**Background**

Drivers of ordinary cars want one unit in the dashboard that plays their cassettes and receives radio with RDS. Car radios are stolen so often that many buyers now ask first how a unit is protected. We need a car cassette player with RDS radio for the standard dashboard opening.

**Goals**

- Plays both sides of an IEC 60094-7 cassette without the driver taking it out, at 47.6 mm/s within 3%.
- Takes the cassette from the hand and plays within 3 s. Winds a C-60 in 2 minutes.
- Every function works at a light touch, of 4 N at most. Controls and display can be read at night.
- FM, MW and LW with RDS. At least 15 W into each of four 4 ohm loudspeakers, at 14.4 V.
- The driver can make the unit worthless to a thief in seconds, with one hand and no more than 10 N. Anything carried away fits a pocket: 200 x 55 x 25 mm at most.

**Constraints**

- Fits an ISO 7736 opening, 182 x 53 mm, with its sheet-metal collar, and an M5 support bolt at the rear. At most 170 mm deep behind the dashboard, without plugs.
- Mass at most 1.6 kg.
- Supply 11 to 16 V, from a feed that allows a 15 A fuse.
- Works from -20 to +60 °C and survives 80 °C in a parked car. Keeps playing on rough roads.
- 200,000 a year, at a works cost of no more than 60 euros.
- We are a car-audio firm with our own assembly and test lines. Our suppliers cover plastics and rubber moulding, painting and printing, turned, pressed, extruded and cast metal, springs, plating, glass, circuit boards and catalogue parts.

---

**Fifty millimetres of height**

The opening settles the body. I take 178 x 50 mm, which leaves 2 mm on each side and 3 mm in height for the collar, and 150 mm of depth.

A cassette is 100.4 x 63.8 x 12 mm. Sideways it would save depth, but its slot would take over 100 of the face's 173 mm. Narrow end first, the slot is 65 x 13 mm and the cassette still ends up wholly inside, with room behind it for a 25 mm motor.

The cassette has to come down over reels and capstans. A holder hinged at its rear edge is the simple way, but the rear hub is only 39 mm from that hinge. Lifting it by 9 mm lifts the slot end, 112 mm away, by 9 x 112 / 39 = 26 mm, and I don't have that. So the holder goes straight down on two guide posts, by 10 mm, and the cassette by 9. Raised, the cassette clears the reel posts by 0.6 mm. Measured from the underside of the case, the main board's top is at 5.2 mm, the deck chassis at 17 and the raised holder at 45.5. The switches and wire clamp on the holder stand only 0.3 to 0.4 mm under the top cover. Tolerances and the cover's sag have still to be summed against that.

**Taking the cassette and playing both ways**

A light touch rules out mechanical piano keys, since the driver's finger would have to move the holder and head. A small second motor does this work. It drives one sliding operating plate through 69 x 54 x 48 / 12³ = 103.5 : 1 and a rack. The plate first lets a spring draw the cassette in by 32 mm, then lowers the holder, then brings in the head and selects the direction, all in 58 mm of travel. At 8,000 rpm it moves at about 39 mm/s and reaches forward play, at 43 mm, in 1.1 s. I design for 17 N on the plate, with dry cams: 17 N x 39 mm/s = 0.66 W, and the motor's 1.2 W leaves about 0.8 W after four meshes at 90% each. Starting at 11 V and -20 °C is to be tested.

A sprung hook in the hole round the hub draws the cassette in, and the driver pulls the cassette out over it. With a flank of 75 degrees a high-friction shell would jam, since 0.4 x 3.73 is over 1, so the flank has 50. The hook presses with about 0.9 N as it leaves the hole. At a friction of 0.4 it lets go at 0.9 x (1.19 + 0.4) / (1 - 0.4 x 1.19) = 2.7 N, or 3.2 N with some 0.5 N for the cassette's own drag. At a friction of 0.1, and with the strip tilted by 8 degrees, it still holds 0.9 x (0.90 + 0.1) / (1 - 0.1 x 0.90) = 1 N. That is twice the drag, so the cassette comes in.

For reverse I could turn the main motor round with a single capstan, but that capstan would then push the tape past the head. I use two capstans on flywheels that turn opposite ways on one belt, so the motor never reverses. A rocker swings one idle gear into mesh and holds the other side's pinch roller off. The speed is 2400 rpm x 3.6 / 19 = 455 rpm on a 2 mm capstan, or 47.6 mm/s. An error of 0.05 mm on the 7.2 mm motor pulley is already 0.7%, so that pulley is turned in brass. The flywheels are cast in zinc, for a heavy rim, and their grooves and bores are cut in one chucking. The capstans are hardened stainless steel, ground, in sintered bronze bearings 9 mm long.

The pinch spring gives 2.2 N in play, 14 mm from the arm's pivot. The roller is at 16 mm, so it presses with about 2 N. The take-up reel is driven through a felt clutch: 0.3 x 2.1 N x 7.6 mm = 4.8 mN m, and about 5.5 with its washer.

Fast winding is where the cost limit bites. Separate winding gears need their own shift. I double the motor's speed instead and lift both rollers. The reel then turns at 7.6 rev/s, and a C-60 of some 790 turns takes about 105 s. The price is that winding has no more torque than the clutch passes.

**A face that leaves with the driver**

A pull-out radio is 1.4 kg to carry and fits no pocket. A code lock protects nothing the thief can see. So the whole control face comes off. Two lugs at its left end go into pockets of the fixed bezel, and its right end clicks behind a sprung acetal hook. The release key wedges the hook aside, then lands on the fixed bezel, which takes the finger's force. Twelve sprung contacts, at 0.6 N each, push the face out with 7 N while the key is still held.

Those contacts are bare when the face is off, and a coin across the display's supply could glow behind the 15 A fuse. A resettable fuse on the main board, just behind the contacts, guards that supply. It trips at 1 A and holds 0.5 A, or about 0.3 A in a hot case. I allow the display and its lamps 0.25 A.

The pocket's 25 mm decides how the display is lit. Lamps behind the glass need distance to spread their light. A 3.2 mm acrylic guide with prisms, lit from its ends, does it in far less, and the face is 18 mm thick over its release key.

There are 24 keys. A spring for each would mean 24 more pieces to place, so one translucent silicone mat holds them all, presses them forward and passes the lamps' light. The keys are painted ABS over 1.6 N tact switches, with 0.45 mm of travel. ABS also makes the shells, bezel and door. Polystyrene is cheaper but softens too near 80 °C.

**Heat, sheet and screws**

At full output the amplifier draws about 4 x 20 W / 0.6 / 14.4 V = 9 A, inside the 15 A fuse. A 16 mm heat sink on the rear would bring the depth to 166 mm and take the place of the sockets. I make the sink the case's left wall instead. It is die-cast aluminium A380, with 13 fins 12 mm deep, and a leaf spring presses the chip on it. Its fins offer about 0.02 m². At 10 W/m²K that sheds 0.2 W/K, so 10 W of heat at ordinary listening warms it by 50 K, before the case takes a share.

Full output leaves 53 W, far more than the fins can shed. A thermistor on the main board therefore lies against the sink beside the chip, with thermal paste. The main board turns the volume down to keep the sink at 90 °C or less, because the ABS bezel sits on the plate next to it. Ordinary ABS yields under load at about that, so the bezel needs a heat-resistant grade. The sink takes up 158 g x 0.96 J/gK = 152 J/K, so from 60 °C full output would get it there in 30 x 152 / 53 = 86 s if it warmed evenly. Its 4 mm web spreads the heat slowly, so beside the chip it gets there well before that. How soon is to be tested. The thermistor follows within seconds.

Front, rear and right-hand plates are 0.8 mm galvanised steel, and the covers are 0.6 mm. Covers of 1 mm would add about 130 g, most of what I have in hand on mass. At this volume all bent sheet parts come from progressive dies, which ask for one thickness, bend reliefs and drawn collars for threads. An M3 collar gives 1.8 mm of thread, 3.6 turns. The covers' screws sit on serrated lock washers and the metric screws have a locking patch, because of the road.

On each side a lever of spring strip clicks into the collar. With the face off, a flat key frees it.

Gears, reels, cams, rocker and pinch arms are moulded acetal, which runs on steel pins without bushes. I buy motors, head, belt, pinch rollers, tuner, amplifier, LCD, switches, sockets and screws.

**Order on the line**

The deck is built and tested apart. Posts and bearings go into the chassis first, then plate, gears, motors, flywheels and belt, then carrier, reels, rocker and head, and last the holder and tape board. In the case, front plate, main board and sink come together first, and the amplifier is clamped while there is room for a driver. Then follow the lock levers, the side plate, the deck from above with its plug, the rear plate, the fuse, the covers and the bezel. The face clicks on last.

**Against the brief**

- Opening, depth and bolt: met. The body is 178 x 50 mm, and 153.3 mm deep over the fuse, where 170 mm is allowed. The levers' barbs stand out to 182 mm and spring in. A welded M5 nut takes the bolt.
- Mass: met by estimate, at 1.4 kg against 1.6 kg. The pieces drawn come to an estimated 1.17 kg, and the rest is my allowance for board components and wiring. To be weighed.
- Both sides: met, with a capstan for each direction and a four-track head. Tape speed: 47.6 mm/s by calculation, but the 3% isn't shown. The errors of pulley, flywheel, capstan and belt have to be added to those of the motor's governor, which is to be tested.
- Playing within 3 s: 1.1 s of plate travel without load, to be tested.
- C-60 in 2 minutes: 105 s if the clutch doesn't slip, to be tested with stiff cassettes.
- Touch: about 2.6 N estimated on a key, to be tested. Pulling out a high-friction cassette: about 3.2 N estimated, to be tested. Pushing one in, past door and hook: to be worked out and tested. Night reading: to be tested, once the lamps are in the model.
- Loudspeakers: met on the chip's rating, 20 W each against 15 W. Fuse: met, as even at 16 V the amplifier draws 9.3 x 16 / 14.4 = 10.3 A of the 15 A. The tuner covers FM, MW and LW, but RDS needs a decoder that isn't in the model yet. The supply range and radio reception are to be tested.
- Theft: the face measures 175 x 46 x 18 mm, within 200 x 55 x 25 mm: met. Release is estimated at 5 N, or 9 N with a dry latch, to be tested.
- Temperature and rough roads: to be tested. Long, loud playing at 60 °C is the hard case for the sink, and not met at full volume: full output leaves 133 - 80 = 53 W of heat, or 265 K at 0.2 W/K. Well within 86 s the main board turns the volume down, which protects the unit. How long full volume lasts is to be tested. The miss stays open: holding 90 °C takes 53 / 30 = 1.8 W/K, nine times what the fins give, so it needs a fan or a far larger sink. The buyer has yet to be asked how long full volume must last. At 90 °C the fins then shed 30 x 0.2 = 6 W, so ordinary listening needs the case to take the other 4 W, to be tested. If it can't, the fins must grow. I estimate the ribbed chassis's natural frequency at 90 Hz.
- Cost: not costed. Parts and assembly have to be added up against the 60 euros before release. The missing winding gears, the holder without a separate lifter, the single mat and the sink that doubles as a wall all serve it.

One weak spot stays open. The M3 collars have walls of only 0.4 mm. Their stripping torque must be found and set against the tightening torque, patch included. If it is too low, the collars need thicker walls or smaller screws.

design.py (build123d, millimetres) builds the pieces and their assembly, and ends with product, the parts list, where each made piece names the folder of its shop programs. Its other words: bodies: what moves as one, the first standing still; joins: how the copies of a body hold; joints: a tree, each at 0 in the pose drawn; stops: copies that meet at the end of a range; couples: gears, screws, belts and cables; followers: pushed along until they touch; springs: their two ends; cables: drawn only; order: each copy with the way it comes from, and how far; show: about six seconds of the product at work; stands: false if it is held, hung or bolted down; mounted: what a wall, door or bench holds; pushed: stays until it is moved on; bends: pressed aside as the other moves; limbs: a latch, tab or flap that bends as part of its piece; yearly: how many are made in a year; spec: the ratings, loads, sizes and flows of such a product. Part 1 of 3:

FILE: design.py
"""Car cassette player with RDS radio: a single-DIN case, a detachable face plate and a reversing tape deck."""
from math import acos, atan2, cos, degrees, dist, hypot, pi, radians, sin, tan

from build123d import *


# ---- Case. Origin: the middle of its front; y runs to the rear.
WIDTH, HEIGHT, DEPTH = 178, 50, 150
T, COVER_T, INSULATOR_T = 0.8, 0.6, 0.5  # plates, covers and the sheet under the board
TOP, RIGHT, REAR = HEIGHT / 2 - COVER_T, WIDTH / 2 - COVER_T, DEPTH - COVER_T
COLLAR = {2: 0.7, 2.2: 0.7, 3: 1, 4.5: 1.2, 5.5: 1.4}  # height of a drawn collar, by its bore; tapped, it engages 3.6 pitches or more
TAB_W, TAB_L = 9, 10  # screw tabs
SINK_X, SINK_WEB, SINK_LIP, SINK_END = -73, 4, 2, 5
FIN_Y, FIN_PITCH, FIN_GAP, FINS = 13.5, 9.5, 7.5, 13
SINK_GATE = (FIN_Y + 6 * FIN_PITCH, 6)  # the boss that the casting is fed through
COVER_X, EAR, EAR_DROP, EAR_POCKET = -75.2, (-81, 137), 3, (13.8, 11)
WASHER_T = 0.4  # serrated washers lock the screws of the thin covers, and earth them
VENT_D, VENT_FIRST, VENT_PITCH, VENT_COUNT = 4, (-66, 16), (8, 5.3), (19, 25)
ACCESS_HOLES, ACCESS_D = [(-16, 19.5), (-6, 22.5), (24, 19.5), (34, 22.5), (17, 108)], 6.5
COVER_HOLE = (83.5, 14.5)
CLIP_Y, CLIP_W, CLIP_H = (47, 85, 123), 15, 7  # the top cover's tabs over the side plate
SIDE_HOLES = [(40, -11, 3.5), (43, -20, 3.5), (61, -1, 4), (72, -1, 4), (82, -11, 3.5), (88, 2, 3),
              (93, -20, 3), (108, -7, 9), (125, -16, 3), (138, -20, 3), (42, 15.5, 2.5), (80, 15.5, 2.5), (113, 15.5, 2.5)]
SIDE_WINDOW, SIDE_WINDOW_SIZE, TUNER_SCREW = (53, -10.5), (9, 8), (101, -15)
TUNER_SINK = 1.8  # the screw's head lies within the case's width
CORNER_X, CORNER_Z = (-81, 83), (-13, 19)  # screws in front and rear plate
SKIRT_X, SKIRT_Z, BOLT = (-40, 12), 16.5, (0, 4)  # cover screws in front and at the rear, and the nut for the M5 support bolt
DIMPLE_Z, DIMPLE_TAB = -20, (6, 8)  # the bottom cover's tabs catch in the side plate's lowest holes
# A lock lever on each side clicks into the collar of an ISO 7736 opening, 182 wide; with the face plate off, a flat key frees it
LOCK, LOCK_SEAT, LOCK_W, LOCK_T, LOCK_TAIL = (35, 3), 1.2, 12, 0.4, (3.6, 2.4, 7.5)
LOCK_X, BARB_X, BARB_Y, BARB_W, KEY_SLOT = RIGHT - T - LOCK_SEAT, 91, (11.5, 19.5), 5, (1.6, 6.4)
BOARD_T, BOARD_TOP, BOARD_X, BOARD_Y = 1.6, -19.8, (-72.5, 86), (2, 147.4)  # main board
BOARD_FRONT, BOARD_REAR, BOARD_INSET = (-64, 4, 72), (-26, 36), 6.5  # its screws
BOARD_SCREWS = [(x, BOARD_INSET) for x in BOARD_FRONT] + [(x, REAR - BOARD_INSET) for x in BOARD_REAR]
AMP_Y, AMP_Z, AMP_SIZE, AMP_ROWS = FIN_Y + 8 * FIN_PITCH, -9, (4.5, 30, 12), (4.3, 4.3 + 5.08)  # SOT411 and its rows of leads
AMP_SCREWS, AMP_BOSS, AMP_CLIP_W, AMP_CLIP_T = [(AMP_Y + dy, 10) for dy in (-7, 7)], 6.5, 27, 0.6  # a driver reaches them over the tuner
POWER_X, POWER_SIZE, FUSE_Z, FUSE_PITCH = -54, (30, 16, 21), -3.5, 8.1  # 16-pin socket with its fuse
AERIAL, AERIAL_D = (66, -14), 11.6
TUNER_X, TUNER_Y, TUNER_H = (71, 82), (66, 122), 24
LINK_X, LINK_W, LINK_H = 30, 18, 6  # 12-pin link to the face plate
THERMISTOR_Y, FACE_FUSE = AMP_Y + 19, (LINK_X, 10.5)  # beside the amplifier, and behind the link
DECK_SOCKET, DECK_SOCKET_SIZE, DECK_PLUG_Z = (-48.5, 90), (5, 18, 6.5), (1.5, 9)  # 16-pin link to the deck, beside it

# ---- Front. Origin as above; x to the right, y up, z toward the driver.
BEZEL_W, BEZEL_H, BEZEL_R, BEZEL_Z = 186, 56, 4, (-1.5, 13)
WALL, DRAFT, PLAY = 1.5, 1.5, 0.2
FLOOR = (3.5, 5)  # the bezel's floor
BEZEL_SCREWS, BEZEL_SEAT = [(-62, 0), (62, 0)], 2
FACE_W, FACE_H, FACE_R, FACE_Z = 173, 46, 3, (6.6, 20)  # outline of the face plate
BACK_Z, PANEL_Z = (FLOOR[1] + 0.1, FACE_Z[0]), (9.6, 11.2)  # back cover and display board
INSIDE = FACE_Z[1] - WALL
FACE_SCREWS, FACE_SEAT = [(-78, 17), (-40, -9), (60, -9), (69, 16)], 7.6
MIDDLE_PROP = (13, 0)  # under the display board, between the driver and the LCD's pins
LUG_Y, LUG_W, LUG_L = (-12, 12), 8, 2  # lugs at the face plate's left end
SLOT, SLOT_W, SLOT_H = (9, 12.8), 65, 13  # for an IEC 60094-7 cassette, 63.8 x 12
SLOT_RIB, CASSETTE_STEP = -19, 1.7  # the cassette is 1.7 thinner on each face away from its open edge
RIB_RAMP, SILL_DROP = 4, 0.3  # a ramp at the rib's rear end, and a lower sill in the back cover, let the cassette out of a face plate that sits high
DOOR_AXIS, DOOR_X, DOOR_L, DOOR_T, STUB_D, STUB_L = (21, 1.6), (-30, 45), 16, 1.3, 2.6, 2.5
DOOR_STEP, DOOR_RELIEF = 23, 2.3  # right of the step its tip stands back, and the cassette's thick side passes under it
DOOR_WIRE, DOOR_COIL, DOOR_TURNS, DOOR_PITCH, DOOR_NOTCH = 0.3, 3.2, 7, 0.33, (DOOR_X[0], -26.5)
DOOR_LEGS = (7.5, 12.5), (3.2, 2.7)  # length and lean of the spring's leg on the door, and on the bezel
LCD, LCD_SIZE, LCD_Z, LCD_PITCH = (9, -6), (78, 16.5), (14.4, 17.2), 1.5
WINDOW, WINDOW_SIZE, WINDOW_T, REBATE = (13, -5.3), (110, 18), 1.2, 0.6
WINDOW_GATE = (8, 0.5)  # width of the gate on its lower edge, and the room that the rebate leaves for its stub
GUIDE_PEGS, DIFFUSER_SIZE, DIFFUSER_T, PRISM_PITCH = [(LCD[0] + dx, LCD[1]) for dx in (-36, 36)], (76, 14.5), 0.2, 2.5
PAD, PAD_R, ARC_R, KEY_GAP = (-63.5, -2.5), (4, 10.5), (14, 19.5), 1.6
VOLUME_ARC, SELECT_ARC, POWER_ANGLE = 34, 24, 243
PRESET_X, PRESET_Y, PRESET_PITCH, PRESET_HALF, PRESET_SIZE = -46, -18.3, 26, 6.2, (10.8, 4)
ROUND_KEYS, ROUND_D = [(-47.5, 5), (-47.5, -3), (74, 4.5), (74, -5.5)], 5.5
TAPE_KEYS, TAPE_KEY_SIZE = [(-37.5, 16), (58, 16)], (13, 6)
RELEASE, RELEASE_D, RELEASE_TRAVEL, RELEASE_SEAT, FACE_KICK = (77, 15), 7, 2.3, 21.7, 1.5
KEY_TOP, KEY_FLANGE, KEY_LIP, KEY_PLAY, SWITCH_TRAVEL, SWITCH_H = 21.2, 1.1, 0.6, 0.2, 0.25, 2.5
MAT_T, MAT_PRELOAD, MAT_LEG = 0.8, 0.15, 1.6
LATCH_W, LATCH_Y, LATCH_TRAVEL, PRONG_Y, CATCH_Y, LATCH_NOSE = 7.5, 3, 2.4, (12, 14.3), 14.7, 15.8
LATCH_PEG = (2.2, 2)  # for its spring

# ---- Tape deck. Origin: on the chassis
DECK_AT = (6, 52, -8)
DECK_FRONT, DECK_REAR = T - DECK_AT[1], REAR - T - DECK_AT[1]
DECK_TABS_FRONT, DECK_TABS_REAR, DECK_SCREW_Z = (-56, -24, 52), (-21, 47), -5.5
DECK_WALL, DECK_WALL_Y, PLATE_SLOT = 62, (-48, 74), (-42.8, -39.6)
RIBS, RIB_W, RIB_H = [(-23.75, (-46, -4)), (-23.75, (4, 91)), (-14, (-16, 16)), (46, (46, 91))], 2.5, 2.2
REELS = [(0, 21.25), (0, -21.25)]  # IEC 60094-7: hubs 42.5 apart
CAPSTANS = [(29.5, 24), (29.5, -24)]  # capstan holes 48 apart
LOCATORS = [(27, 14), (27, -14)]  # reference holes 28 apart
TAPE_Z, REST_Z, LIFT = 11.5, 5.5, 10  # tape and cassette's underside in play; the holder goes 1 further than the cassette
SHAFT, RUN, PRESS, FILM = 2, 2.12, 1.95, 0.2  # shafts, their running bores, reamed bores in acetal that are pressed on, and thrust washers
POST_COLLAR, SHORT_POST, LONG_POST, GROOVE_D, GROOVE_W = 0.9, 4.3, 14.7, 1.6, 0.45  # heights of collar and clip groove
GUIDE_POSTS, GUIDE_BORE, GUIDE_D, GUIDE_TAIL, GUIDE_FOOT, GUIDE_H = [(-30.6, -31.5), (-30.6, 46)], 3, 2.95, 3, 5.2, 30.5
GUIDE_SECTION = [(GUIDE_FOOT / 2, 0), (GUIDE_FOOT / 2, 1.2), (GUIDE_D / 2, 1.8),
                 (GUIDE_D / 2, GUIDE_H - 0.4), (GUIDE_D / 2 - 0.4, GUIDE_H), (0, GUIDE_H)]
RIVET_SECTION = [(1.5, 0), (1.5, T + 0.15), (2.5, T + 0.15), (2.5, T + 0.85), (0, T + 0.85)]
# Tape speed: 2400 rpm x 3.6 / 19 = 455 rpm on a 2 mm capstan, 47.6 mm/s.
# Fast winding doubles the motor's speed with the rollers lifted (a C-60 in 105 s), and has no gear of its own
MOTOR, MOTOR_D, MOTOR_SCREWS, IDLER = (8, 74), 25, 17, (55, 52)
PULLEY_R, FLYWHEEL_R, IDLER_R, BELT, BELT_Z = 3.6, 19, 4.5, 1.2, -3.5
FLYWHEEL_Z, FLYWHEEL_HUB, FLYWHEEL_BORE, CAPSTAN_TOP = (-7.3, -1.8), (-9.7, -6.6), 1.98, 13.8
BEARING_BORE, BEARING_D, BEARING_GRIP, BEARING_FLANGE, BEARING_Z = 2.025, 5.5, 0.04, (8.6, 0.85), (-6.3, 2.7)
MODULE, RACK_MODULE, BACKLASH, SHIFT = 0.5, 0.8, 0.07, 0.3
CAPSTAN_TEETH, IDLE_TEETH, REEL_TEETH, GEAR_Z = 24, 36, 48, (1, 2.5)
CAPSTAN_PINION_Z, MOTOR_PINION_Z = (BEARING_Z[1] + FILM, 5.1), (-5.5, -2.7)
TABLE_D, TABLE_Z, TABLE_WINDOWS, SPINDLE_D, SPINDLE_TOP, SPINDLE_DRAFT = 19.8, (POST_COLLAR, 1.9), 7.4, 3.9, 11, 0.1
FELT_D, FELT_T, CLUTCH_Z, REEL_SEATS, REEL_TOP = (10, 19.4), 1, (2.9, 3.9), (8.4, 11.8), 13.3
SHEAR_JOINT = (0.1, 1)  # the cap's bore is so much tighter a side, over this depth, and melts into the spindle's end as it is welded
# From the rack to the sub motor, 103 : 1. Cams, slots, posts and gears are greased, and the plate then needs 9 N (17 N dry).
# The driver's current limit holds it to 23 N. Unpowered, the motor's cogging holds it with 12 N; the slider spring leans on it with 6 N.
PINION_TEETH, WHEEL_TEETH, WHEEL_T, TRAIN_ANGLES = 12, (69, 54, 48), 1.3, (231, 275, 235)
RACK_X, RACK_Y, SUB_MOTOR_D, SUB_SCREWS = -44.2, 11, 15.5, 10
PLATE_X, PLATE_Y, PLATE_WEB, PLATE_FOOT = (-42.7, -39.7), (7.5, 88), 74, (-3.4, -1)
DRAWN_IN, LOWERED, STOP, FORWARD, REVERSE, REWIND = 14, 28, 28.5, 43, 50.5, 58  # the operating plate's travel
CAM_PIN, CAM_PIN_D, CAM_TIERS = (13, 21), 3, (2.3, 4.2)
NOSE, NOSE_R, NOSE_FLANK, HEAD_STROKE, WIND_STROKE = (-39, 10), 6, 27, 5.5, 2.3  # the head's way back to stop, and to fast winding
CARRIER_X, CARRIER_W, TONGUE_W, CARRIER_TAB, CARRIER_SPRING_Z = (36.5, 55), 90, 12, 47, 5.2
CARRIER_RIVETS = [(51, 34), (51, -34)]
HEAD_X, HEAD_SCREWS, SPACER_H = 31.3, [(42, 8.5), (42, -8.5)], 6
ARM_PIVOT, ARM_ROLLER, ARM_FINGER, ARM_SEAT = (40.3, 40), (-5.35, -16), (0, -24), (2, -14)
ARM_H, ROLLER_D, ROLLER_H, ROLLER_HUB = 7.6, 10, 5, 5
PILLAR_X, PILLAR_W, REST_SCREW, REST_PEG = (30, 37.5), 5, (32.5, 0), (36.2, 0)
ROCKER_PIVOT, ROCKER_SWING, ROCKER_Z, ROCKER_NOSE, ROCKER_TIP, ROCKER_SEAT = (-24, 0), 4, (2.7, 4.1), (-37.4, 24), 1.5, (-26, 22)
GATE_POCKET = (5.6, 0.5)  # in the rocker, round each pin: the stub of the idle gear's gate runs free in it
HOLDER_X, HOLDER_Y, HOLDER_TOP, HOLDER_LIPS = (-38.6, 36.1), (-36.5, 60), 28.5, (REST_Z + 9 + CASSETTE_STEP, REST_Z + 9)  # as raised
LEFT_GUIDE, LEFT_TABS, RIGHT_TABS, GUIDE_TAB = -29.2, (-14, 12), (-12.3, 12.3), (10, 9)  # side guides, 64.5 apart
HOLD_DOWN, HOLD_DOWN_W, HOLD_DOWN_L = (25, 0), 7, 44  # a tongue of the holder that presses the lowered cassette on its rests
LEVER_PIVOT, LEVER_TAIL, LEVER_TIP = (-28, 34), 14, 2.8
LEVER_SPARE, LEVER_STOP = 0.4, 32  # its claw's gap to the slider's pin, and the angle at which its heel meets the rear guide post
SLIDER_STROKE, SLIDER_ENDS, SLIDER_SLOT, SLIDER_ARM, SLIDER_PIN, KEYHOLE = 32, (-20, 2.4), 8, 44, 2.6, -23
SLIDER_LOW, SLIDER_FEET, SLIDER_SHOES, SLIDER_WALL, SLIDER_SPRING = HOLDER_TOP - 1.9, [(-20, -16), (-1.5, 2.4)], (-15, -6), 0.6, (5.3, 30.8)
HOOK_W, HOOK_T, HOOK_PEG, HOOK_KNEE, HOOK_FLANK, HOOK_DROP, HOOK_PAD, HOOK_TIP = 3, 0.4, (0, 5), -22.3, 50, 4.7, 21.1, (-33.5, 25.3)
# The first switch starts the loading; the holder is lowered only once the second says that the cassette is home
TAPE_SWITCHES, SWITCH_SCREW, FEELER_D, FEELER_TRAVEL = [(15.5, 18.6), (15.5, 49.8)], -7, 4, 2.5
TAPE_BOARD_X, TAPE_BOARD_Y, TAPE_BOARD_T, TAPE_BOARD_SCREWS = (-42, 5), (-42, 70), 1.2, [(-12, -37), (-12, 44)]
REEL_SENSORS, MODE_SENSOR = [(0, side * (REELS[0][1] + TABLE_WINDOWS)) for side in (1, -1)], (-38.2, 27.5)
WIRE_HOLES, WIRE_HOLE_D = [(-12, 73), (-52, -43.5), (-12, 85)], 7  # the head's lead has the last to itself
PADS, PAD_PITCH = {"main motor": (-12, 67), "tape switch": (-39, 67), "head": (-27, 67), "sub motor": (-38, -38), "link": (-38, 60)}, 2.5  # first of each row
WIRE_CLAMP, LEAD_PITCH = (12.4, HOLDER_TOP + 2.5), 1  # it holds the switches' four leads side by side above the holder's rear edge
MAIN_MOTOR_H, SUB_MOTOR_H, MAIN_TAGS, SUB_TAGS = 20, 19, (-4, 0, 4), (-3, 3)  # plus, minus, and the main motor's speed tag
SPRINGS = {  # wire, outside, coils, free and fitted length
    "Carrier spring": (0.55, 7.5, 8, 30.5, DECK_WALL - CARRIER_TAB - HEAD_STROKE), "Pinch spring": (0.3, 4, 6, 16, 8), "Rocker spring": (0.4, 4.2, 8, 16, 8),
    "Reel spring": (0.35, 5.2, 3, 9, REEL_SEATS[0] - CLUTCH_Z[1] - FILM), "Tension spring": (0.2, 3.2, 4, 5.4, LONG_POST - FILM - REEL_SEATS[1]),
    "Azimuth spring": (0.4, 4, 6, 11, SPACER_H), "Latch spring": (0.25, 3.2, 8, 16.5, RELEASE_SEAT - PANEL_Z[1])}

X, Y, Z = Vector(1, 0, 0), Vector(0, 1, 0), Vector(0, 0, 1)
CUT = Mode.SUBTRACT


# ---- Places that are worked out
def span(middle, size):
    return middle - size / 2, middle + size / 2


def polar(centre, radius, angle):
    return centre[0] + radius * cos(radians(angle)), centre[1] + radius * sin(radians(angle))


def bearing_to(a, b):
    return degrees(atan2(b[1] - a[1], b[0] - a[0]))


def swung(point, centre, angle):
    return polar(centre, dist(centre, point), bearing_to(centre, point) + angle)


def in_mesh(a, phase, teeth_a, b, teeth_b):
    """The angle at which gear b meshes with gear a."""
    line = bearing_to(a, b)
    return line + 180 - 180 / teeth_b + (line - phase) * teeth_a / teeth_b


def toward(at, way):
    return Plane(at, z_dir=way).location


TRAIN, TRAIN_PHASE = [(RACK_X - RACK_MODULE * (PINION_TEETH / 2 + SHIFT), RACK_Y)], [0]
for count, angle in zip(WHEEL_TEETH, TRAIN_ANGLES):
    TRAIN.append(polar(TRAIN[-1], MODULE * (count + PINION_TEETH) / 2, angle))
    TRAIN_PHASE.append(in_mesh(TRAIN[-2], TRAIN_PHASE[-1], count, TRAIN[-1], PINION_TEETH))
SUB_MOTOR, SUB_TURN = TRAIN[-1], TRAIN_ANGLES[-1] + 90
to_reel, to_capstan, across = MODULE * (IDLE_TEETH + REEL_TEETH) / 2, MODULE * (IDLE_TEETH + CAPSTAN_TEETH) / 2, dist(REELS[0], CAPSTANS[0])
ENGAGED = polar(REELS[0], to_reel, bearing_to(REELS[0], CAPSTANS[0]) - degrees(acos((to_reel**2 + across**2 - to_capstan**2) / (2 * to_reel * across))))
IDLE_GEARS = [ENGAGED, swung((ENGAGED[0], -ENGAGED[1]), ROCKER_PIVOT, ROCKER_SWING)]
IDLE_PHASE = in_mesh(CAPSTANS[0], 0, CAPSTAN_TEETH, ENGAGED, IDLE_TEETH)
REEL_PHASE = in_mesh(ENGAGED, IDLE_PHASE, IDLE_TEETH, REELS[0], REEL_TEETH)
SLIDER_Y = LEVER_PIVOT[1] - SLIDER_STROKE / 2
LEVER_ANGLE = bearing_to(LEVER_PIVOT, (0, SLIDER_Y))
SPRINGS["Slider spring"] = (0.25, 2.5, 90, 26.5, HOLDER_Y[1] - T - (SLIDER_Y - SLIDER_ARM))  # pulls with 2.3 N, and 1 N when the cassette is in
SWITCH_SCREWS = [(x, y + SWITCH_SCREW) for x, y in TAPE_SWITCHES]
MOTOR_HOLES = [(MOTOR[0] + dx, MOTOR[1]) for dx in span(0, MOTOR_SCREWS)] + [polar(SUB_MOTOR, r, SUB_TURN) for r in span(0, SUB_SCREWS)]
SINK_HOLES = ([((CORNER_X[0], y, z), way, SINK_END + 1.5) for y, way in ((T, Y), (REAR - T, -Y)) for z in CORNER_Z]
              + [((SINK_X + AMP_BOSS, *p), -X, 6.5) for p in AMP_SCREWS] + [((*EAR, s * (TOP - EAR_DROP)), -s * Z, 7) for s in (1, -1)]
              + [((LOCK_T - LOCK_X, *LOCK), X, 7)])
ARC_MID, PRESETS = sum(ARC_R) / 2, [PRESET_X + k * PRESET_PITCH for k in range(5)]
KEYS = {  # place and turn of each key, over its switch
    "Pad key": [(*polar(PAD, sum(PAD_R) / 2, a), a) for a in range(0, 360, 90)],
    "Volume key": [(*polar(PAD, ARC_MID, a), a) for a in span(180, VOLUME_ARC + SELECT_ARC)],
    "Select key": [(*polar(PAD, ARC_MID, 180), 180)],
    "Round key": [(*p, 0) for p in [polar(PAD, ARC_MID, POWER_ANGLE), *ROUND_KEYS]],
    "Tape key": [(*p, 0) for p in TAPE_KEYS],
    "Left preset key": [(x - PRESET_HALF, PRESET_Y, 0) for x in PRESETS],
    "Right preset key": [(x + PRESET_HALF, PRESET_Y, 0) for x in PRESETS]}
SWITCHES = [place for places in KEYS.values() for place in places]


# ---- Features, for use inside BuildPart
def block(x, y, z, mode=Mode.ADD):
    with Locations((min(x), min(y), min(z))):
        Box(*(abs(b - a) for a, b in (x, y, z)), align=Align.MIN, mode=mode)

def pad(sketch, z0, z1, draft=0, mode=Mode.ADD, plane=Plane.XY):
    """Extrudes a sketch from z0 to z1; draft narrows it on the way."""
    solid = extrude(sketch, abs(z1 - z0), taper=draft, mode=Mode.PRIVATE)
    return add(plane.offset(z0) * (solid if z1 > z0 else solid.mirror(Plane.XY)), mode=mode)


def rounds(spots, d):
    with BuildSketch() as sketch, Locations(*spots):
        Circle(d / 2)
    return sketch.sketch


def oblongs(spots, w, h, r=0.5):
    with BuildSketch() as sketch, Locations(*spots):
        RectangleRounded(w, h, r)
    return sketch.sketch


def outline(points, r=0):
    clockwise = sum(a[0] * b[1] - a[1] * b[0] for a, b in zip(points, points[1:] + points[:1])) < 0
    with BuildSketch() as sketch:
        Polygon(*(points[::-1] if clockwise else points), align=None)
        if r:
            fillet(sketch.vertices(), r)
    return sketch.sketch


def grown(shape, by):
    with BuildSketch() as sketch:
        add(shape)
        offset(amount=by)
    return sketch.sketch


def turned(points):
    """Revolves a section of (radius, height) about z."""
    with BuildSketch(Plane.XZ) as section:
        Polygon(*points, align=None)
    revolve(section.sketch, Axis.Z)


def rod(at, way, d, length, mode=Mode.ADD):
    with Locations(toward(at, way)):
        Cylinder(d / 2, length, align=(Align.CENTER, Align.CENTER, Align.MIN), mode=mode)


def collar(at, way, d):
    """A collar drawn from the sheet, for a thread, a bearing or a spring's seat. at lies on the flat side."""
    rod(at, way, d + T, T + COLLAR[d])
    rod(at, way, d, T + COLLAR[d], CUT)

def emboss(at, way, d, height, length=0, t=T):
    """A boss pressed from the sheet, with a flat top of d and walls at 45 degrees; with a length, a rib along y. at lies on the sunk side."""
    base = d + 2 * height
    foot = oblongs([(0, 0)], base, length, height + d / 4) if length else rounds([(0, 0)], base)
    for start, mode in ((t, Mode.ADD), (0, CUT)):
        pad(foot, start, start + height, 45, mode, Plane(at, z_dir=way))


def flange(at, out, up, width, height, t=T, corner=1.5):
    """A leg bent up from the sheet with inside radius t, and its reliefs. at: the middle of the outside corner."""
    plane = Plane(at, x_dir=out, z_dir=out.cross(up))
    with Locations(plane):
        block((-3 * t, height), (0, t), span(0, width + 2.4), CUT)
    with BuildSketch(plane) as section:
        Polygon((-3 * t, 0), (0, 0), (0, height), (-t, height), (-t, t), (-3 * t, t), align=None)
        fillet(section.vertices().sort_by_distance((0, 0))[0], 2 * t)
        fillet(section.vertices().sort_by_distance((-t, t))[0], t)
    leg = extrude(section.sketch, width / 2, both=True, mode=Mode.PRIVATE)
    add(leg.fillet(corner, leg.edges().filter_by(Axis(at, out)).group_by(Axis(at, up))[-1]) if corner else leg)


def leaf(points, t, r):
    """The section of a spring strip that is bent with inside radius r; it lies to the left of the points."""
    with BuildSketch() as section:
        with BuildLine():
            Polyline(*points)
            offset(amount=t, side=Side.LEFT, kind=Kind.INTERSECTION)
        make_face()
        for a, b, c in zip(points, points[1:], points[2:]):
            turns_left = sin(radians(bearing_to(b, c) - bearing_to(a, b))) > 0
            for corner, radius in zip(section.vertices().sort_by_distance(b), (r + t, r) if turns_left else (r, r + t)):
                fillet(section.vertices().sort_by_distance(corner)[0], radius)
    return section.sketch


def teeth(count, shift=0, module=MODULE):
    """The outline of a 20 degree involute gear."""
    pitch, pressure = module * count / 2, radians(20)
    radii = pitch - module * (1.25 - shift), pitch + module * shift, pitch + module * (1 + shift)
    rolls = [acos(min(pitch * cos(pressure) / r, 1)) for r in radii]
    halves = [degrees((pi / 2 + 2 * shift * tan(pressure) - BACKLASH / module) / count + tan(pressure) - pressure - tan(a) + a) for a in rolls]
    flanks = [[polar((0, 0), r, 360 * k / count + side * h) for r, h in zip(radii, halves)][::-side] for k in range(count) for side in (-1, 1)]
    return Face(Wire([edge for a, b in zip(flanks, flanks[1:] + flanks[:1]) for edge in (Edge.make_three_point_arc(*a), Edge.make_line(a[-1], b[0]))]))


def vee(r):
    """The section of a belt groove of pitch radius r, from below."""
    deep = BELT / 2**0.5
    return [(r + 0.4, BELT_Z - deep - 0.4), (r - deep + 0.2, BELT_Z - 0.2), (r - deep + 0.2, BELT_Z + 0.2), (r + 0.4, BELT_Z + deep + 0.4)]


# ---- Case
def key_slots():
    return oblongs([(side * (LOCK_X - LOCK_TAIL[0] + 1.1), LOCK[1]) for side in (1, -1)], *KEY_SLOT)


def end_plate(y, way, board_tabs, deck_tabs, skirt):
    """What front and rear plate share. y: the outer face; way: into the case."""
    holes = [(x, z) for x in CORNER_X for z in CORNER_Z] + [(x + DECK_AT[0], DECK_AT[2] + DECK_SCREW_Z) for x in deck_tabs]
    with BuildSketch() as blank:
        add(oblongs([(-COVER_T / 2, 0)], WIDTH - COVER_T, 2 * TOP, 1))
        add([rounds(holes, 3.4), oblongs([(skirt, TOP), (skirt, -TOP)], TAB_W + 2.4, 2)], mode=CUT)
    pad(blank.sketch, -y, -y - way.Y * T, plane=Plane.XZ)
    for x in board_tabs:
        flange((x, y, BOARD_TOP), -Z, way, TAB_W, TAB_L + 1)
        collar((x, y + way.Y * BOARD_INSET, BOARD_TOP), Z, 3)
    for z in (SKIRT_Z, -SKIRT_Z):
        collar((skirt, y, z), way, 3)


def make_front_plate():
    with BuildPart() as part:
        end_plate(0, Y, BOARD_FRONT, DECK_TABS_FRONT, SKIRT_X[0])
        pad(oblongs([(sum(DOOR_X) / 2, TOP)], DOOR_X[1] - DOOR_X[0] + 0.6, 2 * (TOP - DOOR_AXIS[0] + DOOR_L + 0.6), 1), 0, -T, 0, CUT, Plane.XZ)
        pad(link_window(), 0, -T, 0, CUT, Plane.XZ)
        pad(key_slots(), 0, -T, 0, CUT, Plane.XZ)
        for x, z in BEZEL_SCREWS:
            collar((x, 0, z), Y, 3)
    return part.part


def make_rear_plate():
    with BuildPart() as part:
        end_plate(REAR, -Y, BOARD_REAR, DECK_TABS_REAR, SKIRT_X[1])
        with BuildSketch() as openings:
            add(oblongs([(POWER_X, BOARD_TOP + POWER_SIZE[2] / 2)], POWER_SIZE[0] + 0.6, POWER_SIZE[2] + 0.6))
            add([rounds([AERIAL], AERIAL_D + 0.4), rounds([BOLT], 7)])
        pad(openings.sketch, -REAR, T - REAR, 0, CUT, Plane.XZ)
    return part.part


def make_side_plate():
    with BuildPart() as part:
        with BuildSketch(Plane.YZ.offset(RIGHT)):
            with Locations((REAR / 2, 0)):
                Rectangle(REAR - 2 * T, 2 * TOP)
            for y, z, d in SIDE_HOLES:
                add(rounds([(y, z)], d), mode=CUT)
            add(oblongs([SIDE_WINDOW], *SIDE_WINDOW_SIZE), mode=CUT)
            add(oblongs([(y, TOP) for y in CLIP_Y], CLIP_W + 2, 2), mode=CUT)
            add(oblongs([(sum(BARB_Y) / 2 - 1.5, LOCK[1])], BARB_Y[1] - BARB_Y[0], BARB_W + 0.6), mode=CUT)
        extrude(amount=-T)
        for spot, depth, d in ((TUNER_SCREW, TUNER_SINK, 3.4), (LOCK, LOCK_SEAT, 3.1)):
            emboss((RIGHT, *spot), -X, 6.6, depth)
            rod((RIGHT, *spot), -X, d, depth + T, CUT)
        for y, out in ((T, -Y), (REAR - T, Y)):  # screw flanges
            flange((RIGHT, y, 0), out, -X, 2 * TOP, TAB_L)
            for z in CORNER_Z:
                collar((CORNER_X[1], y, z), -out, 3)
        pad(key_slots(), -T, -2 * T, 0, CUT, Plane.XZ)
    return part.part


def make_lock_lever():  # drawn for the right side. The key slides over its tail and draws the barb in flush with the case
    (lean, tip, knee), (catch, root), bend = LOCK_TAIL, BARB_Y, 4 * LOCK_T
    with BuildPart() as part:
        pad(leaf([(LOCK_X - lean, tip), (LOCK_X, knee), (LOCK_X, LOCK[0] + 5)], LOCK_T, bend), *span(0, LOCK_W))
        block((0, LOCK_X), (catch - 1.9, root + 1), span(0, BARB_W + 2), CUT)
        pad(leaf([(BARB_X, catch), (LOCK_X, root), (LOCK_X, root + 2)], LOCK_T, bend), *span(0, BARB_W))
        rod((LOCK_X, LOCK[0], 0), -X, 3.1, LOCK_T, CUT)
    return part.part


def cover(side):
    """The sheet with its screw tabs and its sunk ear. side: 1 above, -1 below."""
    out, face, ear = side * Z, side * HEIGHT / 2, side * (TOP - EAR_DROP)
    pad(oblongs([((COVER_X + RIGHT) / 2, REAR / 2)], RIGHT - COVER_X, REAR, 1), side * TOP, face)
    for x, y, way in zip(SKIRT_X, (-COVER_T, DEPTH), (-Y, Y)):
        flange((x, y, face), way, -out, TAB_W, HEIGHT / 2 - SKIRT_Z + 4, COVER_T, 3)
        rod((x, y, side * SKIRT_Z), -way, 3.4, COVER_T, CUT)
    flange((COVER_X, EAR[1], face), -X, -out, TAB_W, EAR_DROP, COVER_T, 0)
    flange((COVER_X + COVER_T, EAR[1], ear), -out, -X, TAB_W, TAB_L + 1, COVER_T, 3)
    rod((*EAR, ear), out, 3.4, COVER_T, CUT)


def make_top_cover():
    grid = [(VENT_FIRST[0] + (i + j % 2 / 2) * VENT_PITCH[0], VENT_FIRST[1] + j * VENT_PITCH[1])
            for j in range(VENT_COUNT[1]) for i in range(VENT_COUNT[0] - j % 2)]
    with BuildPart() as part:
        cover(1)
        for y in CLIP_Y:
            flange((WIDTH / 2, y, HEIGHT / 2), X, -Z, CLIP_W, CLIP_H, COVER_T, 4)
        with Locations((0, 0, HEIGHT / 2)):
            for spots, d in (([COVER_HOLE], 3), (ACCESS_HOLES, ACCESS_D),
                             ([p for p in grid if all(dist(p, q) > (ACCESS_D + VENT_D) / 2 + 1 for q in ACCESS_HOLES)], VENT_D)):
                with Locations(*spots):
                    Hole(d / 2, COVER_T)
    return part.part


def make_bottom_cover():
    with BuildPart() as part:
        cover(-1)
        for y, z, d in SIDE_HOLES:
            if z == DIMPLE_Z:
                flange((RIGHT - T, y, -HEIGHT / 2), X, Z, *DIMPLE_TAB, COVER_T, 2)
                emboss((RIGHT - T - COVER_T, y, z), X, d - 2 * COVER_T, COVER_T, t=COVER_T)
    return part.part


def make_insulator():
    with BuildPart() as part:
        pad(oblongs([(sum(BOARD_X) / 2, REAR / 2)], BOARD_X[1] - BOARD_X[0] - 1, REAR - 4 * T - 1, 3), -TOP, INSULATOR_T - TOP)
    return part.part


def make_heat_sink(drilled=True):
    left, last_fin = -WIDTH / 2, FIN_Y + (FINS - 1) * FIN_PITCH
    channels = [(T + SINK_END, FIN_Y - 1), *[span(FIN_Y + (k + 0.5) * FIN_PITCH, FIN_GAP) for k in range(FINS - 1)]]
    with BuildPart() as part:
        block((left, SINK_X), (T, REAR - T), (-TOP, TOP))
        for ends, roof in [(c, 3) for c in channels] + [((last_fin + 1, EAR[1] - 3), 5.5), ((EAR[1] + 3, REAR - T - SINK_END), 5.5)]:
            gap = oblongs([(sum(ends) / 2, -roof - 5)], ends[1] - ends[0], 2 * TOP + 10, 1.2)
            pad(gap, left, SINK_X - SINK_WEB, 2, CUT, Plane.YZ)
        for ends in channels:
            pad(oblongs([(sum(ends) / 2, TOP)], ends[1] - ends[0], 12), left, left + SINK_LIP, 2, CUT, Plane.YZ)
        for side in (1, -1):
            pad(oblongs([EAR], *EAR_POCKET, 1), side * TOP, side * (TOP - EAR_DROP), 3, CUT)
        pad(oblongs([(LOCK[0] / 2, LOCK[1])], LOCK[0] + 11.4, LOCK_W + 1.4, 1), left, SINK_X - SINK_WEB, 2, CUT, Plane.YZ)  # room for the lock lever
        pad(rounds([LOCK], 7.4), SINK_X - SINK_WEB, LOCK_T - LOCK_X, 2, plane=Plane.YZ)
        pad(rounds([SINK_GATE, *AMP_SCREWS], 7.4), SINK_X, SINK_X + AMP_BOSS, 2, plane=Plane.YZ)
        for at, way, depth in SINK_HOLES if drilled else []:  # M3
            rod(at, way, 3, depth, CUT)
            rod(at, way, 2.5, depth + 1.8, CUT)
    return part.part


def make_amplifier_bracket():  # a leaf spring, bent 1.2 further than it sits, presses the chip on thermal paste to the sink with 80 N
    seat, chip, screws = SINK_X + AMP_BOSS, SINK_X + AMP_SIZE[0] - 0.1, AMP_SCREWS[0][1]
    with BuildPart() as part:
        section = leaf([(seat, screws + 5), (seat, screws - 5), (chip, AMP_Z), (chip + 1, AMP_Z - 3.5)], AMP_CLIP_T, 4 * AMP_CLIP_T)
        pad(section, *span(-AMP_Y, AMP_CLIP_W), plane=Plane.XZ)
        pad(rounds(AMP_SCREWS, 3.4), seat, seat + AMP_CLIP_T, 0, CUT, Plane.YZ)
    return part.part


def make_main_board():
    with BuildPart() as part:
        pad(oblongs([(sum(BOARD_X) / 2, sum(BOARD_Y) / 2)], BOARD_X[1] - BOARD_X[0], BOARD_Y[1] - BOARD_Y[0], 1), 0, BOARD_T)
        pad(rounds(BOARD_SCREWS, 3.2), 0, BOARD_T, 0, CUT)
    return part.part


def make_amplifier():  # SOT411 package
    with BuildPart() as part:
        block((SINK_X, SINK_X + AMP_SIZE[0]), span(AMP_Y, AMP_SIZE[1]), span(AMP_Z, AMP_SIZE[2]))
        block((SINK_X + 2, SINK_X + AMP_ROWS[1]), span(AMP_Y, 28.5), (BOARD_TOP + 3, BOARD_TOP + 3.5))
        for x, top in ((2, AMP_Z), *[(row, BOARD_TOP) for row in AMP_ROWS]):
            block(span(SINK_X + x, 0.5), span(AMP_Y, 28.5), (BOARD_TOP + 3.25, top))
    return part.part


def make_tuner():  # its can earths the case
    boss = RIGHT - T - TUNER_SINK
    with BuildPart() as part:
        block(TUNER_X, TUNER_Y, (BOARD_TOP, BOARD_TOP + TUNER_H))
        block(TUNER_X, (TUNER_Y[0] + 0.8, TUNER_Y[1] - 0.8), (BOARD_TOP, BOARD_TOP + 1.5), CUT)  # the can stands on its end lugs
        rod((boss, *TUNER_SCREW), -X, 6, boss - TUNER_X[1])
        rod((boss, *TUNER_SCREW), -X, 3, 6.5, CUT)
    return part.part


def make_power_socket():  # 16 pins, with a seat for an ISO 8820-3 mini blade fuse
    with BuildPart() as part:
        block(span(POWER_X, POWER_SIZE[0]), (DEPTH - POWER_SIZE[1], DEPTH), (BOARD_TOP, BOARD_TOP + POWER_SIZE[2]))
        block(span(POWER_X, POWER_SIZE[0] - 3), (DEPTH - 10, DEPTH), (BOARD_TOP + 1.5, BOARD_TOP + 11.5), CUT)
        block(span(POWER_X, 11.4), (DEPTH - 5.5, DEPTH), span(FUSE_Z, 4.2), CUT)
        for x in span(POWER_X, FUSE_PITCH):  # contacts that pinch the blades
            block(span(x, 2.76), (DEPTH - 13, DEPTH), span(FUSE_Z, 0.76), CUT)
        with Locations(toward((POWER_X, DEPTH - 7, BOARD_TOP + 6.5), Y) * Rot(Z=90)), GridLocations(3, 4, 8, 2):
            Box(1.2, 0.6, 6)
    return part.part


def make_fuse():
    with BuildPart() as part:
        block(span(POWER_X, 11), (DEPTH - 5.5, DEPTH + 3.3), span(FUSE_Z, 3.8))
        for x in span(POWER_X, FUSE_PITCH):
            block(span(x, 2.8), (DEPTH - 13, DEPTH - 5.5), span(FUSE_Z, 0.8))
    return part.part


def make_aerial_socket():  # ISO 10599
    with BuildPart() as part:
        rod((AERIAL[0], DEPTH, AERIAL[1]), -Y, AERIAL_D - 0.6, 20)
        block(span(AERIAL[0], 9), (DEPTH - 14, DEPTH - 5), (BOARD_TOP, AERIAL[1]))
        rod((AERIAL[0], DEPTH, AERIAL[1]), -Y, 9.5, 12, CUT)
        rod((AERIAL[0], DEPTH, AERIAL[1]), -Y, 3.2, 19, CUT)
    return part.part


def make_face_socket():  # its sprung contacts kick the freed face plate out
    with BuildPart() as part:
        block(span(LINK_X, LINK_W), (-BACK_Z[0], 7), (BOARD_TOP, BOARD_TOP + LINK_H))
    return part.part


def make_thermistor():  # lies against the sink, with thermal paste
    with BuildPart() as part:
        block((SINK_X, SINK_X + 3), span(THERMISTOR_Y, 4), (BOARD_TOP + 2, BOARD_TOP + 6))
        for y in span(THERMISTOR_Y, 2.5):
            block(span(SINK_X + 2, 0.5), span(y, 0.5), (BOARD_TOP, BOARD_TOP + 2))
    return part.part


def make_resettable_fuse():  # guards the display's supply, whose contacts are bare when the face plate is off
    with BuildPart() as part:
        block(span(FACE_FUSE[0], 4.5), span(FACE_FUSE[1], 3.2), (BOARD_TOP, BOARD_TOP + 1.1))
    return part.part


def make_deck_socket():  # 2 x 8 pins at 2 mm
    (w, length, h), (floor, _) = DECK_SOCKET_SIZE, DECK_PLUG_Z
    with BuildPart() as part:
        block(span(0, w), span(0, length), (0, h))
        block(span(0, w - 1.04), span(0, length - 1.04), (floor, h), CUT)
    return part.part


def make_deck_plug():
    with BuildPart() as part:
        block(span(0, DECK_SOCKET_SIZE[0] - 1), span(0, DECK_SOCKET_SIZE[1] - 1), DECK_PLUG_Z)
    return part.part


# ---- Front
def link_window():
    return oblongs([(LINK_X, BOARD_TOP + LINK_H / 2)], LINK_W + 1, LINK_H + 1)


def lug_pockets():
    with BuildPart() as pockets:
        pad(oblongs([(-FACE_W / 2 - 0.5, y) for y in LUG_Y], 4, LUG_W + 0.6), FLOOR[0], BACK_Z[1] + 0.1, 1)
    return pockets.part


def make_bezel():
    latch_seat = LATCH_Y - SPRINGS["Latch spring"][4]
    with BuildPart() as part:
        pad(oblongs([(0, 0)], BEZEL_W, BEZEL_H, BEZEL_R), *BEZEL_Z, DRAFT)
        fillet(part.edges().group_by(Axis.Z)[-1], 2.5)
        pad(oblongs([(0, 0)], BEZEL_W - 2 * WALL, BEZEL_H - 2 * WALL, BEZEL_R - WALL), BEZEL_Z[0], BEZEL_Z[1] - 2.3, DRAFT, CUT)
        pad(oblongs([(0, 0)], FACE_W + 3.6, FACE_H + 3.6, FACE_R + 1.8), BEZEL_Z[1] - 2, FLOOR[0], 1)
        pad(oblongs([(x, y) for x in span(0, 100) for y in span(0, HEIGHT + 2.2)], 1.5, 2.2, 0.6), BEZEL_Z[1] - 2, BEZEL_Z[0], 0.55)  # ribs over the covers' edges
        pad(oblongs([(0, 0)], FACE_W + 1, FACE_H + 1, FACE_R + 0.5), BEZEL_Z[1], FLOOR[1], 1, CUT)
        pad(rounds(BEZEL_SCREWS, 9), FLOOR[0], 0, 1)
        pad(rounds(BEZEL_SCREWS, 6.2), FLOOR[1], BEZEL_SEAT, 1, CUT)
        stubs = [(DOOR_X[0] - 0.3 - STUB_L / 2, DOOR_AXIS[0]), (DOOR_X[1] + 0.3 + STUB_L / 2, DOOR_AXIS[0])]
        pad(oblongs(stubs, STUB_L, 5.6), FLOOR[0], 0, 1)
        pad(oblongs(stubs, STUB_L + 1, STUB_D + PLAY), 0, DOOR_AXIS[1] + STUB_D / 2 + 0.1, 0, CUT)
        channel = [(RELEASE[0], (latch_seat + CATCH_Y) / 2)], LATCH_W + 2 * PLAY, CATCH_Y - latch_seat
        pad(grown(oblongs(*channel), 1.1), FLOOR[0], 0, 0.6)
        pad(oblongs(*channel), 0, FLOOR[0], 0.6, CUT)
        pad(oblongs([(RELEASE[0], RELEASE[1] + 0.5)], 2.6, 2), FLOOR[1], BACK_Z[1])  # takes the finger's force off the face plate
        sill, lip = SLOT[1] - SLOT_H / 2, FLOOR[0] - DOOR_RELIEF + 0.3  # a ramp under the door's right part leads the cassette's thick side out
        pad(outline([(sill - 1.3, FLOOR[0]), (sill, FLOOR[0]), (sill - 0.8, lip), (sill - 1.3, lip)]), DOOR_STEP + 2, SLOT[0] + SLOT_W / 2, plane=Plane.YZ)
        with BuildSketch() as openings:
            add([oblongs([SLOT], SLOT_W, SLOT_H, 1), link_window(), key_slots(), rounds(BEZEL_SCREWS, 3.4)])
            add(oblongs([(RELEASE[0], (sum(PRONG_Y) - LATCH_TRAVEL) / 2)], LATCH_W + 0.3, PRONG_Y[1] - PRONG_Y[0] + LATCH_TRAVEL, 0.1))
        pad(openings.sketch, 0, FLOOR[1], 0, CUT)
        add(lug_pockets(), mode=CUT)
    return part.part

def make_door():  # origin on its hinge line; open, it rides on the cassette's thin side
    face, (left, right) = FLOOR[0] - DOOR_AXIS[1], DOOR_X
    with BuildPart() as part:
        for ends, outer, inner in (((left, DOOR_STEP), 0, 0), ((DOOR_STEP, DOOR_STEP + DOOR_T), 0, DOOR_RELIEF), ((DOOR_STEP, right), DOOR_RELIEF, DOOR_RELIEF)):
            pad(outline([(0, face), (-DOOR_L, face - outer), (-DOOR_L, face - DOOR_T - inner), (0, face - DOOR_T)], 0.5), *ends, plane=Plane.YZ)
        block(DOOR_X, (-STUB_D / 2, 0), (0, face))
        block(DOOR_NOTCH, (-6, 0), (0, face), CUT)
        rod((left - STUB_L, 0, 0), X, STUB_D, right - left + 2 * STUB_L)
    return part.part


def make_door_spring():  # wound about z
    (long, lean), (short, rise) = DOOR_LEGS
    with BuildPart() as part:
        with BuildLine() as path:
            coil = Helix(DOOR_PITCH, DOOR_PITCH * (DOOR_TURNS + (lean - rise) / 360), DOOR_COIL / 2)
            Line(coil @ 0 - (coil % 0) * long, coil @ 0)
            Line(coil @ 1, coil @ 1 + (coil % 1) * short)
        with BuildSketch(Plane(coil @ 0 - (coil % 0) * long, z_dir=coil % 0)):
            Circle(DOOR_WIRE / 2)
        sweep(path=path.wire(), is_frenet=True)
    return part.part


def make_latch():  # its 45 degree ramp is both the lead-in and the release key's wedge
    low, catch = 0.1, BACK_Z[1] + 0.1
    with BuildPart() as part:
        pad(outline([(LATCH_Y, low), (PRONG_Y[1], low), (PRONG_Y[1], catch), (LATCH_NOSE, catch), (LATCH_NOSE, catch + 0.3),
                     (LATCH_NOSE - 2, catch + 2.3), (PRONG_Y[0], catch + 2.3), (PRONG_Y[0], FLOOR[0] - low), (LATCH_Y, FLOOR[0] - low)]),
            *span(0, LATCH_W), plane=Plane.YZ)
        rod((0, LATCH_Y, FLOOR[0] / 2), -Y, *LATCH_PEG)
    return part.part

def key_outline(name):
    """A key's cap, about its switch."""
    with BuildSketch() as cap:
        if name == "Round key":
            Circle(ROUND_D / 2)
        elif name == "Tape key":
            Rectangle(*TAPE_KEY_SIZE)
            fillet(cap.vertices().group_by(Axis.Y)[0], 4)
            fillet(cap.vertices().group_by(Axis.Y)[-1], 1.2)
        elif "preset" in name:
            Rectangle(*PRESET_SIZE)
            corners = cap.vertices().sort_by_distance((-9 if "Left" in name else 9, 9))
            fillet(corners[0], 2.6)
            fillet([cap.vertices().sort_by_distance(v)[0] for v in corners[1:]], 1.2)
        else:
            (inner, outer), angle = {"Pad key": (PAD_R, 90), "Volume key": (ARC_R, VOLUME_ARC), "Select key": (ARC_R, SELECT_ARC)}[name]
            apex = (KEY_GAP / 2 / sin(radians(angle / 2)), 0)
            with Locations((-(inner + outer) / 2, 0)):
                Circle(outer)
                Circle(inner, mode=CUT)
                Polygon(apex, polar(apex, 30, -angle / 2), polar(apex, 30, angle / 2), align=None, mode=Mode.INTERSECT)
            fillet(cap.vertices(), 1.2)
    return cap.sketch


def key_stem(name):
    return oblongs([(0, 0)], 1.6, 2.8, 0.4) if "preset" in name else rounds([(0, 0)], 1.8)


def make_key(name):  # translucent under its paint, for lit legends
    cap = key_outline(name)
    with BuildPart() as part:
        pad(cap, INSIDE, KEY_TOP)
        fillet(part.edges().group_by(Axis.Z)[-1], 0.6)
        pad(grown(cap, KEY_LIP), INSIDE - KEY_FLANGE, INSIDE)  # flange, hollow and stem
        pad(grown(cap, -1), INSIDE - KEY_FLANGE, KEY_TOP - 1.2, 0, CUT)
        pad(key_stem(name), KEY_TOP - 1.2, PANEL_Z[1] + SWITCH_H + KEY_PLAY, 0.7)
    return part.part


def make_key_mat():
    """Holds all keys by their stems and spreads their lamps' light. Two legs press each key on the face with 0.25 N"""
    top = INSIDE - KEY_FLANGE + MAT_PRELOAD
    with BuildPart() as part:
        with BuildSketch(Plane.XY.offset(top)):
            RectangleRounded(FACE_W - 4.4, FACE_H - 4, 2)
            add(oblongs([(LCD[0], LCD[1] + FACE_H / 2)], LCD_SIZE[0] + 1, FACE_H + LCD_SIZE[1] + 1), mode=CUT)
            add([rounds(FACE_SCREWS, 5), rounds([RELEASE], RELEASE_D + 2)], mode=CUT)
        extrude(amount=-MAT_T)
        for name, places in KEYS.items():
            hole, legs = grown(key_stem(name), -0.1), rounds([(4, 0), (-4, 0)] if "preset" in name or "Tape" in name else [(0, 2.6), (0, -2.6)], MAT_LEG)
            with Locations(*[Location((x, y), turn) for x, y, turn in places]):
                pad(hole, top - MAT_T, top, 0, CUT)
                pad(legs, top - MAT_T, PANEL_Z[1], 0.6)
    return part.part


def make_release_key():
    """Its stem wedges the latch aside and lands on the bezel; the face plate then springs out past it while the finger still presses."""
    r, foot, tip, top = RELEASE_D / 2, PANEL_Z[1] + RELEASE_TRAVEL + FACE_KICK, BACK_Z[1] + RELEASE_TRAVEL, RELEASE_SEAT + WALL
    with BuildPart() as part:
        turned([(0, tip), (1.1, tip), (1.22, RELEASE_SEAT), (r - 1.15, RELEASE_SEAT), (r - 1.05, foot), (r - 0.06, foot), (r, INSIDE - KEY_FLANGE),
                (r + KEY_LIP, INSIDE - KEY_FLANGE), (r + KEY_LIP, INSIDE), (r, INSIDE), (r - 0.05, top), (0, top)])
        fillet(part.edges().group_by(Axis.Z)[-1], 0.8)
    return part.part


def make_face_front():
    with BuildPart() as part:
        pad(oblongs([(0, 0)], FACE_W, FACE_H, FACE_R), *FACE_Z, 1)
        fillet(part.edges().group_by(Axis.Z)[-1], 1.2)
        with BuildSketch() as hollow:  # it leaves a chute for the cassette
            RectangleRounded(FACE_W - 2 * WALL, FACE_H - 2 * WALL, FACE_R - WALL)
            for wall, mode in ((1.3, CUT), (0.3, Mode.ADD)):
                add(oblongs([(SLOT[0], SLOT[1] + SLOT_H / 2)], SLOT_W + 2 * wall, 2 * (SLOT_H + wall), 1), mode=mode)
            Rectangle(FACE_W, FACE_H - 2 * WALL, mode=Mode.INTERSECT)
        pad(hollow.sketch, FACE_Z[0], INSIDE, 1, CUT)
        pad(rounds(FACE_SCREWS, 4.8), INSIDE, PANEL_Z[1], 0.7)
        pad(rounds(FACE_SCREWS, 1.8), PANEL_Z[1], INSIDE - 0.3, 0, CUT)
        with Locations((*PAD, FACE_Z[1] - 0.2)):  # the bead round the pad
            Torus((PAD_R[1] + ARC_R[0]) / 2, 1)
        pad(oblongs([WINDOW], WINDOW_SIZE[0] + PLAY, WINDOW_SIZE[1] + PLAY, 2.1), FACE_Z[1] - REBATE, FACE_Z[1], 0, CUT)
        pad(oblongs([(WINDOW[0], WINDOW[1] - WINDOW_SIZE[1] / 2)], WINDOW_GATE[0] + 1, 2 * WINDOW_GATE[1], 0.3), FACE_Z[1] - REBATE, FACE_Z[1], 0, CUT)
        with BuildSketch() as openings:
            add([oblongs([SLOT], SLOT_W, SLOT_H, 1), oblongs([LCD], LCD_SIZE[0] - 4, LCD_SIZE[1] - 2.5, 1), rounds([RELEASE], RELEASE_D + 2 * PLAY)])
            for name, places in KEYS.items():
                hole = grown(key_outline(name), PLAY)
                with Locations(*[Location((x, y), turn) for x, y, turn in places]):
                    add(hole)
        pad(openings.sketch, INSIDE, FACE_Z[1], 0, CUT)
        sill = SLOT[1] - SLOT_H / 2  # a rib on it bears the cassette's thin side level with the holder
        (left, right), crest = span(SLOT_RIB, 1.4), sill + CASSETTE_STEP + PLAY
        pad(outline([(left, sill - 0.8), (right, sill - 0.8), (right, crest), (left, crest)]), INSIDE, FACE_Z[0], 0.6)
        pad(outline([(sill, INSIDE), (crest, INSIDE), (sill, FACE_Z[1])]), left, right, plane=Plane.YZ)
        pad(outline([(sill, FACE_Z[0]), (crest, FACE_Z[0]), (crest, FACE_Z[0] + RIB_RAMP)]), left, right, 0, CUT, Plane.YZ)
    return part.part


def make_face_back():
    with BuildPart() as part:
        with BuildSketch() as plate:
            add([oblongs([(0, 0)], FACE_W, FACE_H, FACE_R), oblongs([(-FACE_W / 2, y) for y in LUG_Y], 2 * LUG_L, LUG_W, 1)])
            add(oblongs([(SLOT[0], SLOT[1] - SILL_DROP / 2)], SLOT_W, SLOT_H + SILL_DROP, 1), mode=CUT)
            add([link_window(), oblongs([(RELEASE[0], CATCH_Y - 2.6)], LATCH_W + 1, 5.2), oblongs([RELEASE], 3.6, 4)], mode=CUT)
        pad(plate.sketch, *BACK_Z)
        with BuildSketch() as lip:
            RectangleRounded(FACE_W - 2 * WALL - PLAY, FACE_H - 2 * WALL - PLAY, FACE_R - WALL)
            RectangleRounded(FACE_W - 2 * WALL - 2.2, FACE_H - 2 * WALL - 2.2, 0.5, mode=CUT)
            add(oblongs([SLOT], SLOT_W + 4, SLOT_H + 8), mode=CUT)
        pad(lip.sketch, BACK_Z[1], BACK_Z[1] + 1.5)
        pad(rounds(FACE_SCREWS, 7.4), BACK_Z[1], PANEL_Z[0], 1)
        pad(rounds(panel_props(), 2), BACK_Z[1], PANEL_Z[0], 1)
        pad(rounds(FACE_SCREWS, 4.8), BACK_Z[0], FACE_SEAT, 0, CUT)
        pad(rounds(FACE_SCREWS, 2.4), FACE_SEAT, PANEL_Z[0], 0, CUT)
    return part.part


def panel_props():
    """Studs of the back cover that bear the display board under its keys and in its middle."""
    return [(x, PRESET_Y + 0.3) for x in PRESETS if abs(x - LINK_X) > LINK_W / 2] + [PAD, polar(PAD, ARC_MID, 225), TAPE_KEYS[0], (ROUND_KEYS[-1][0], 0), MIDDLE_PROP]


def make_window():
    with BuildPart() as part:
        pad(oblongs([(0, 0)], *WINDOW_SIZE, 2), 0, WINDOW_T)
        chamfer(part.edges().group_by(Axis.Z)[-1], 0.3)
    return part.part
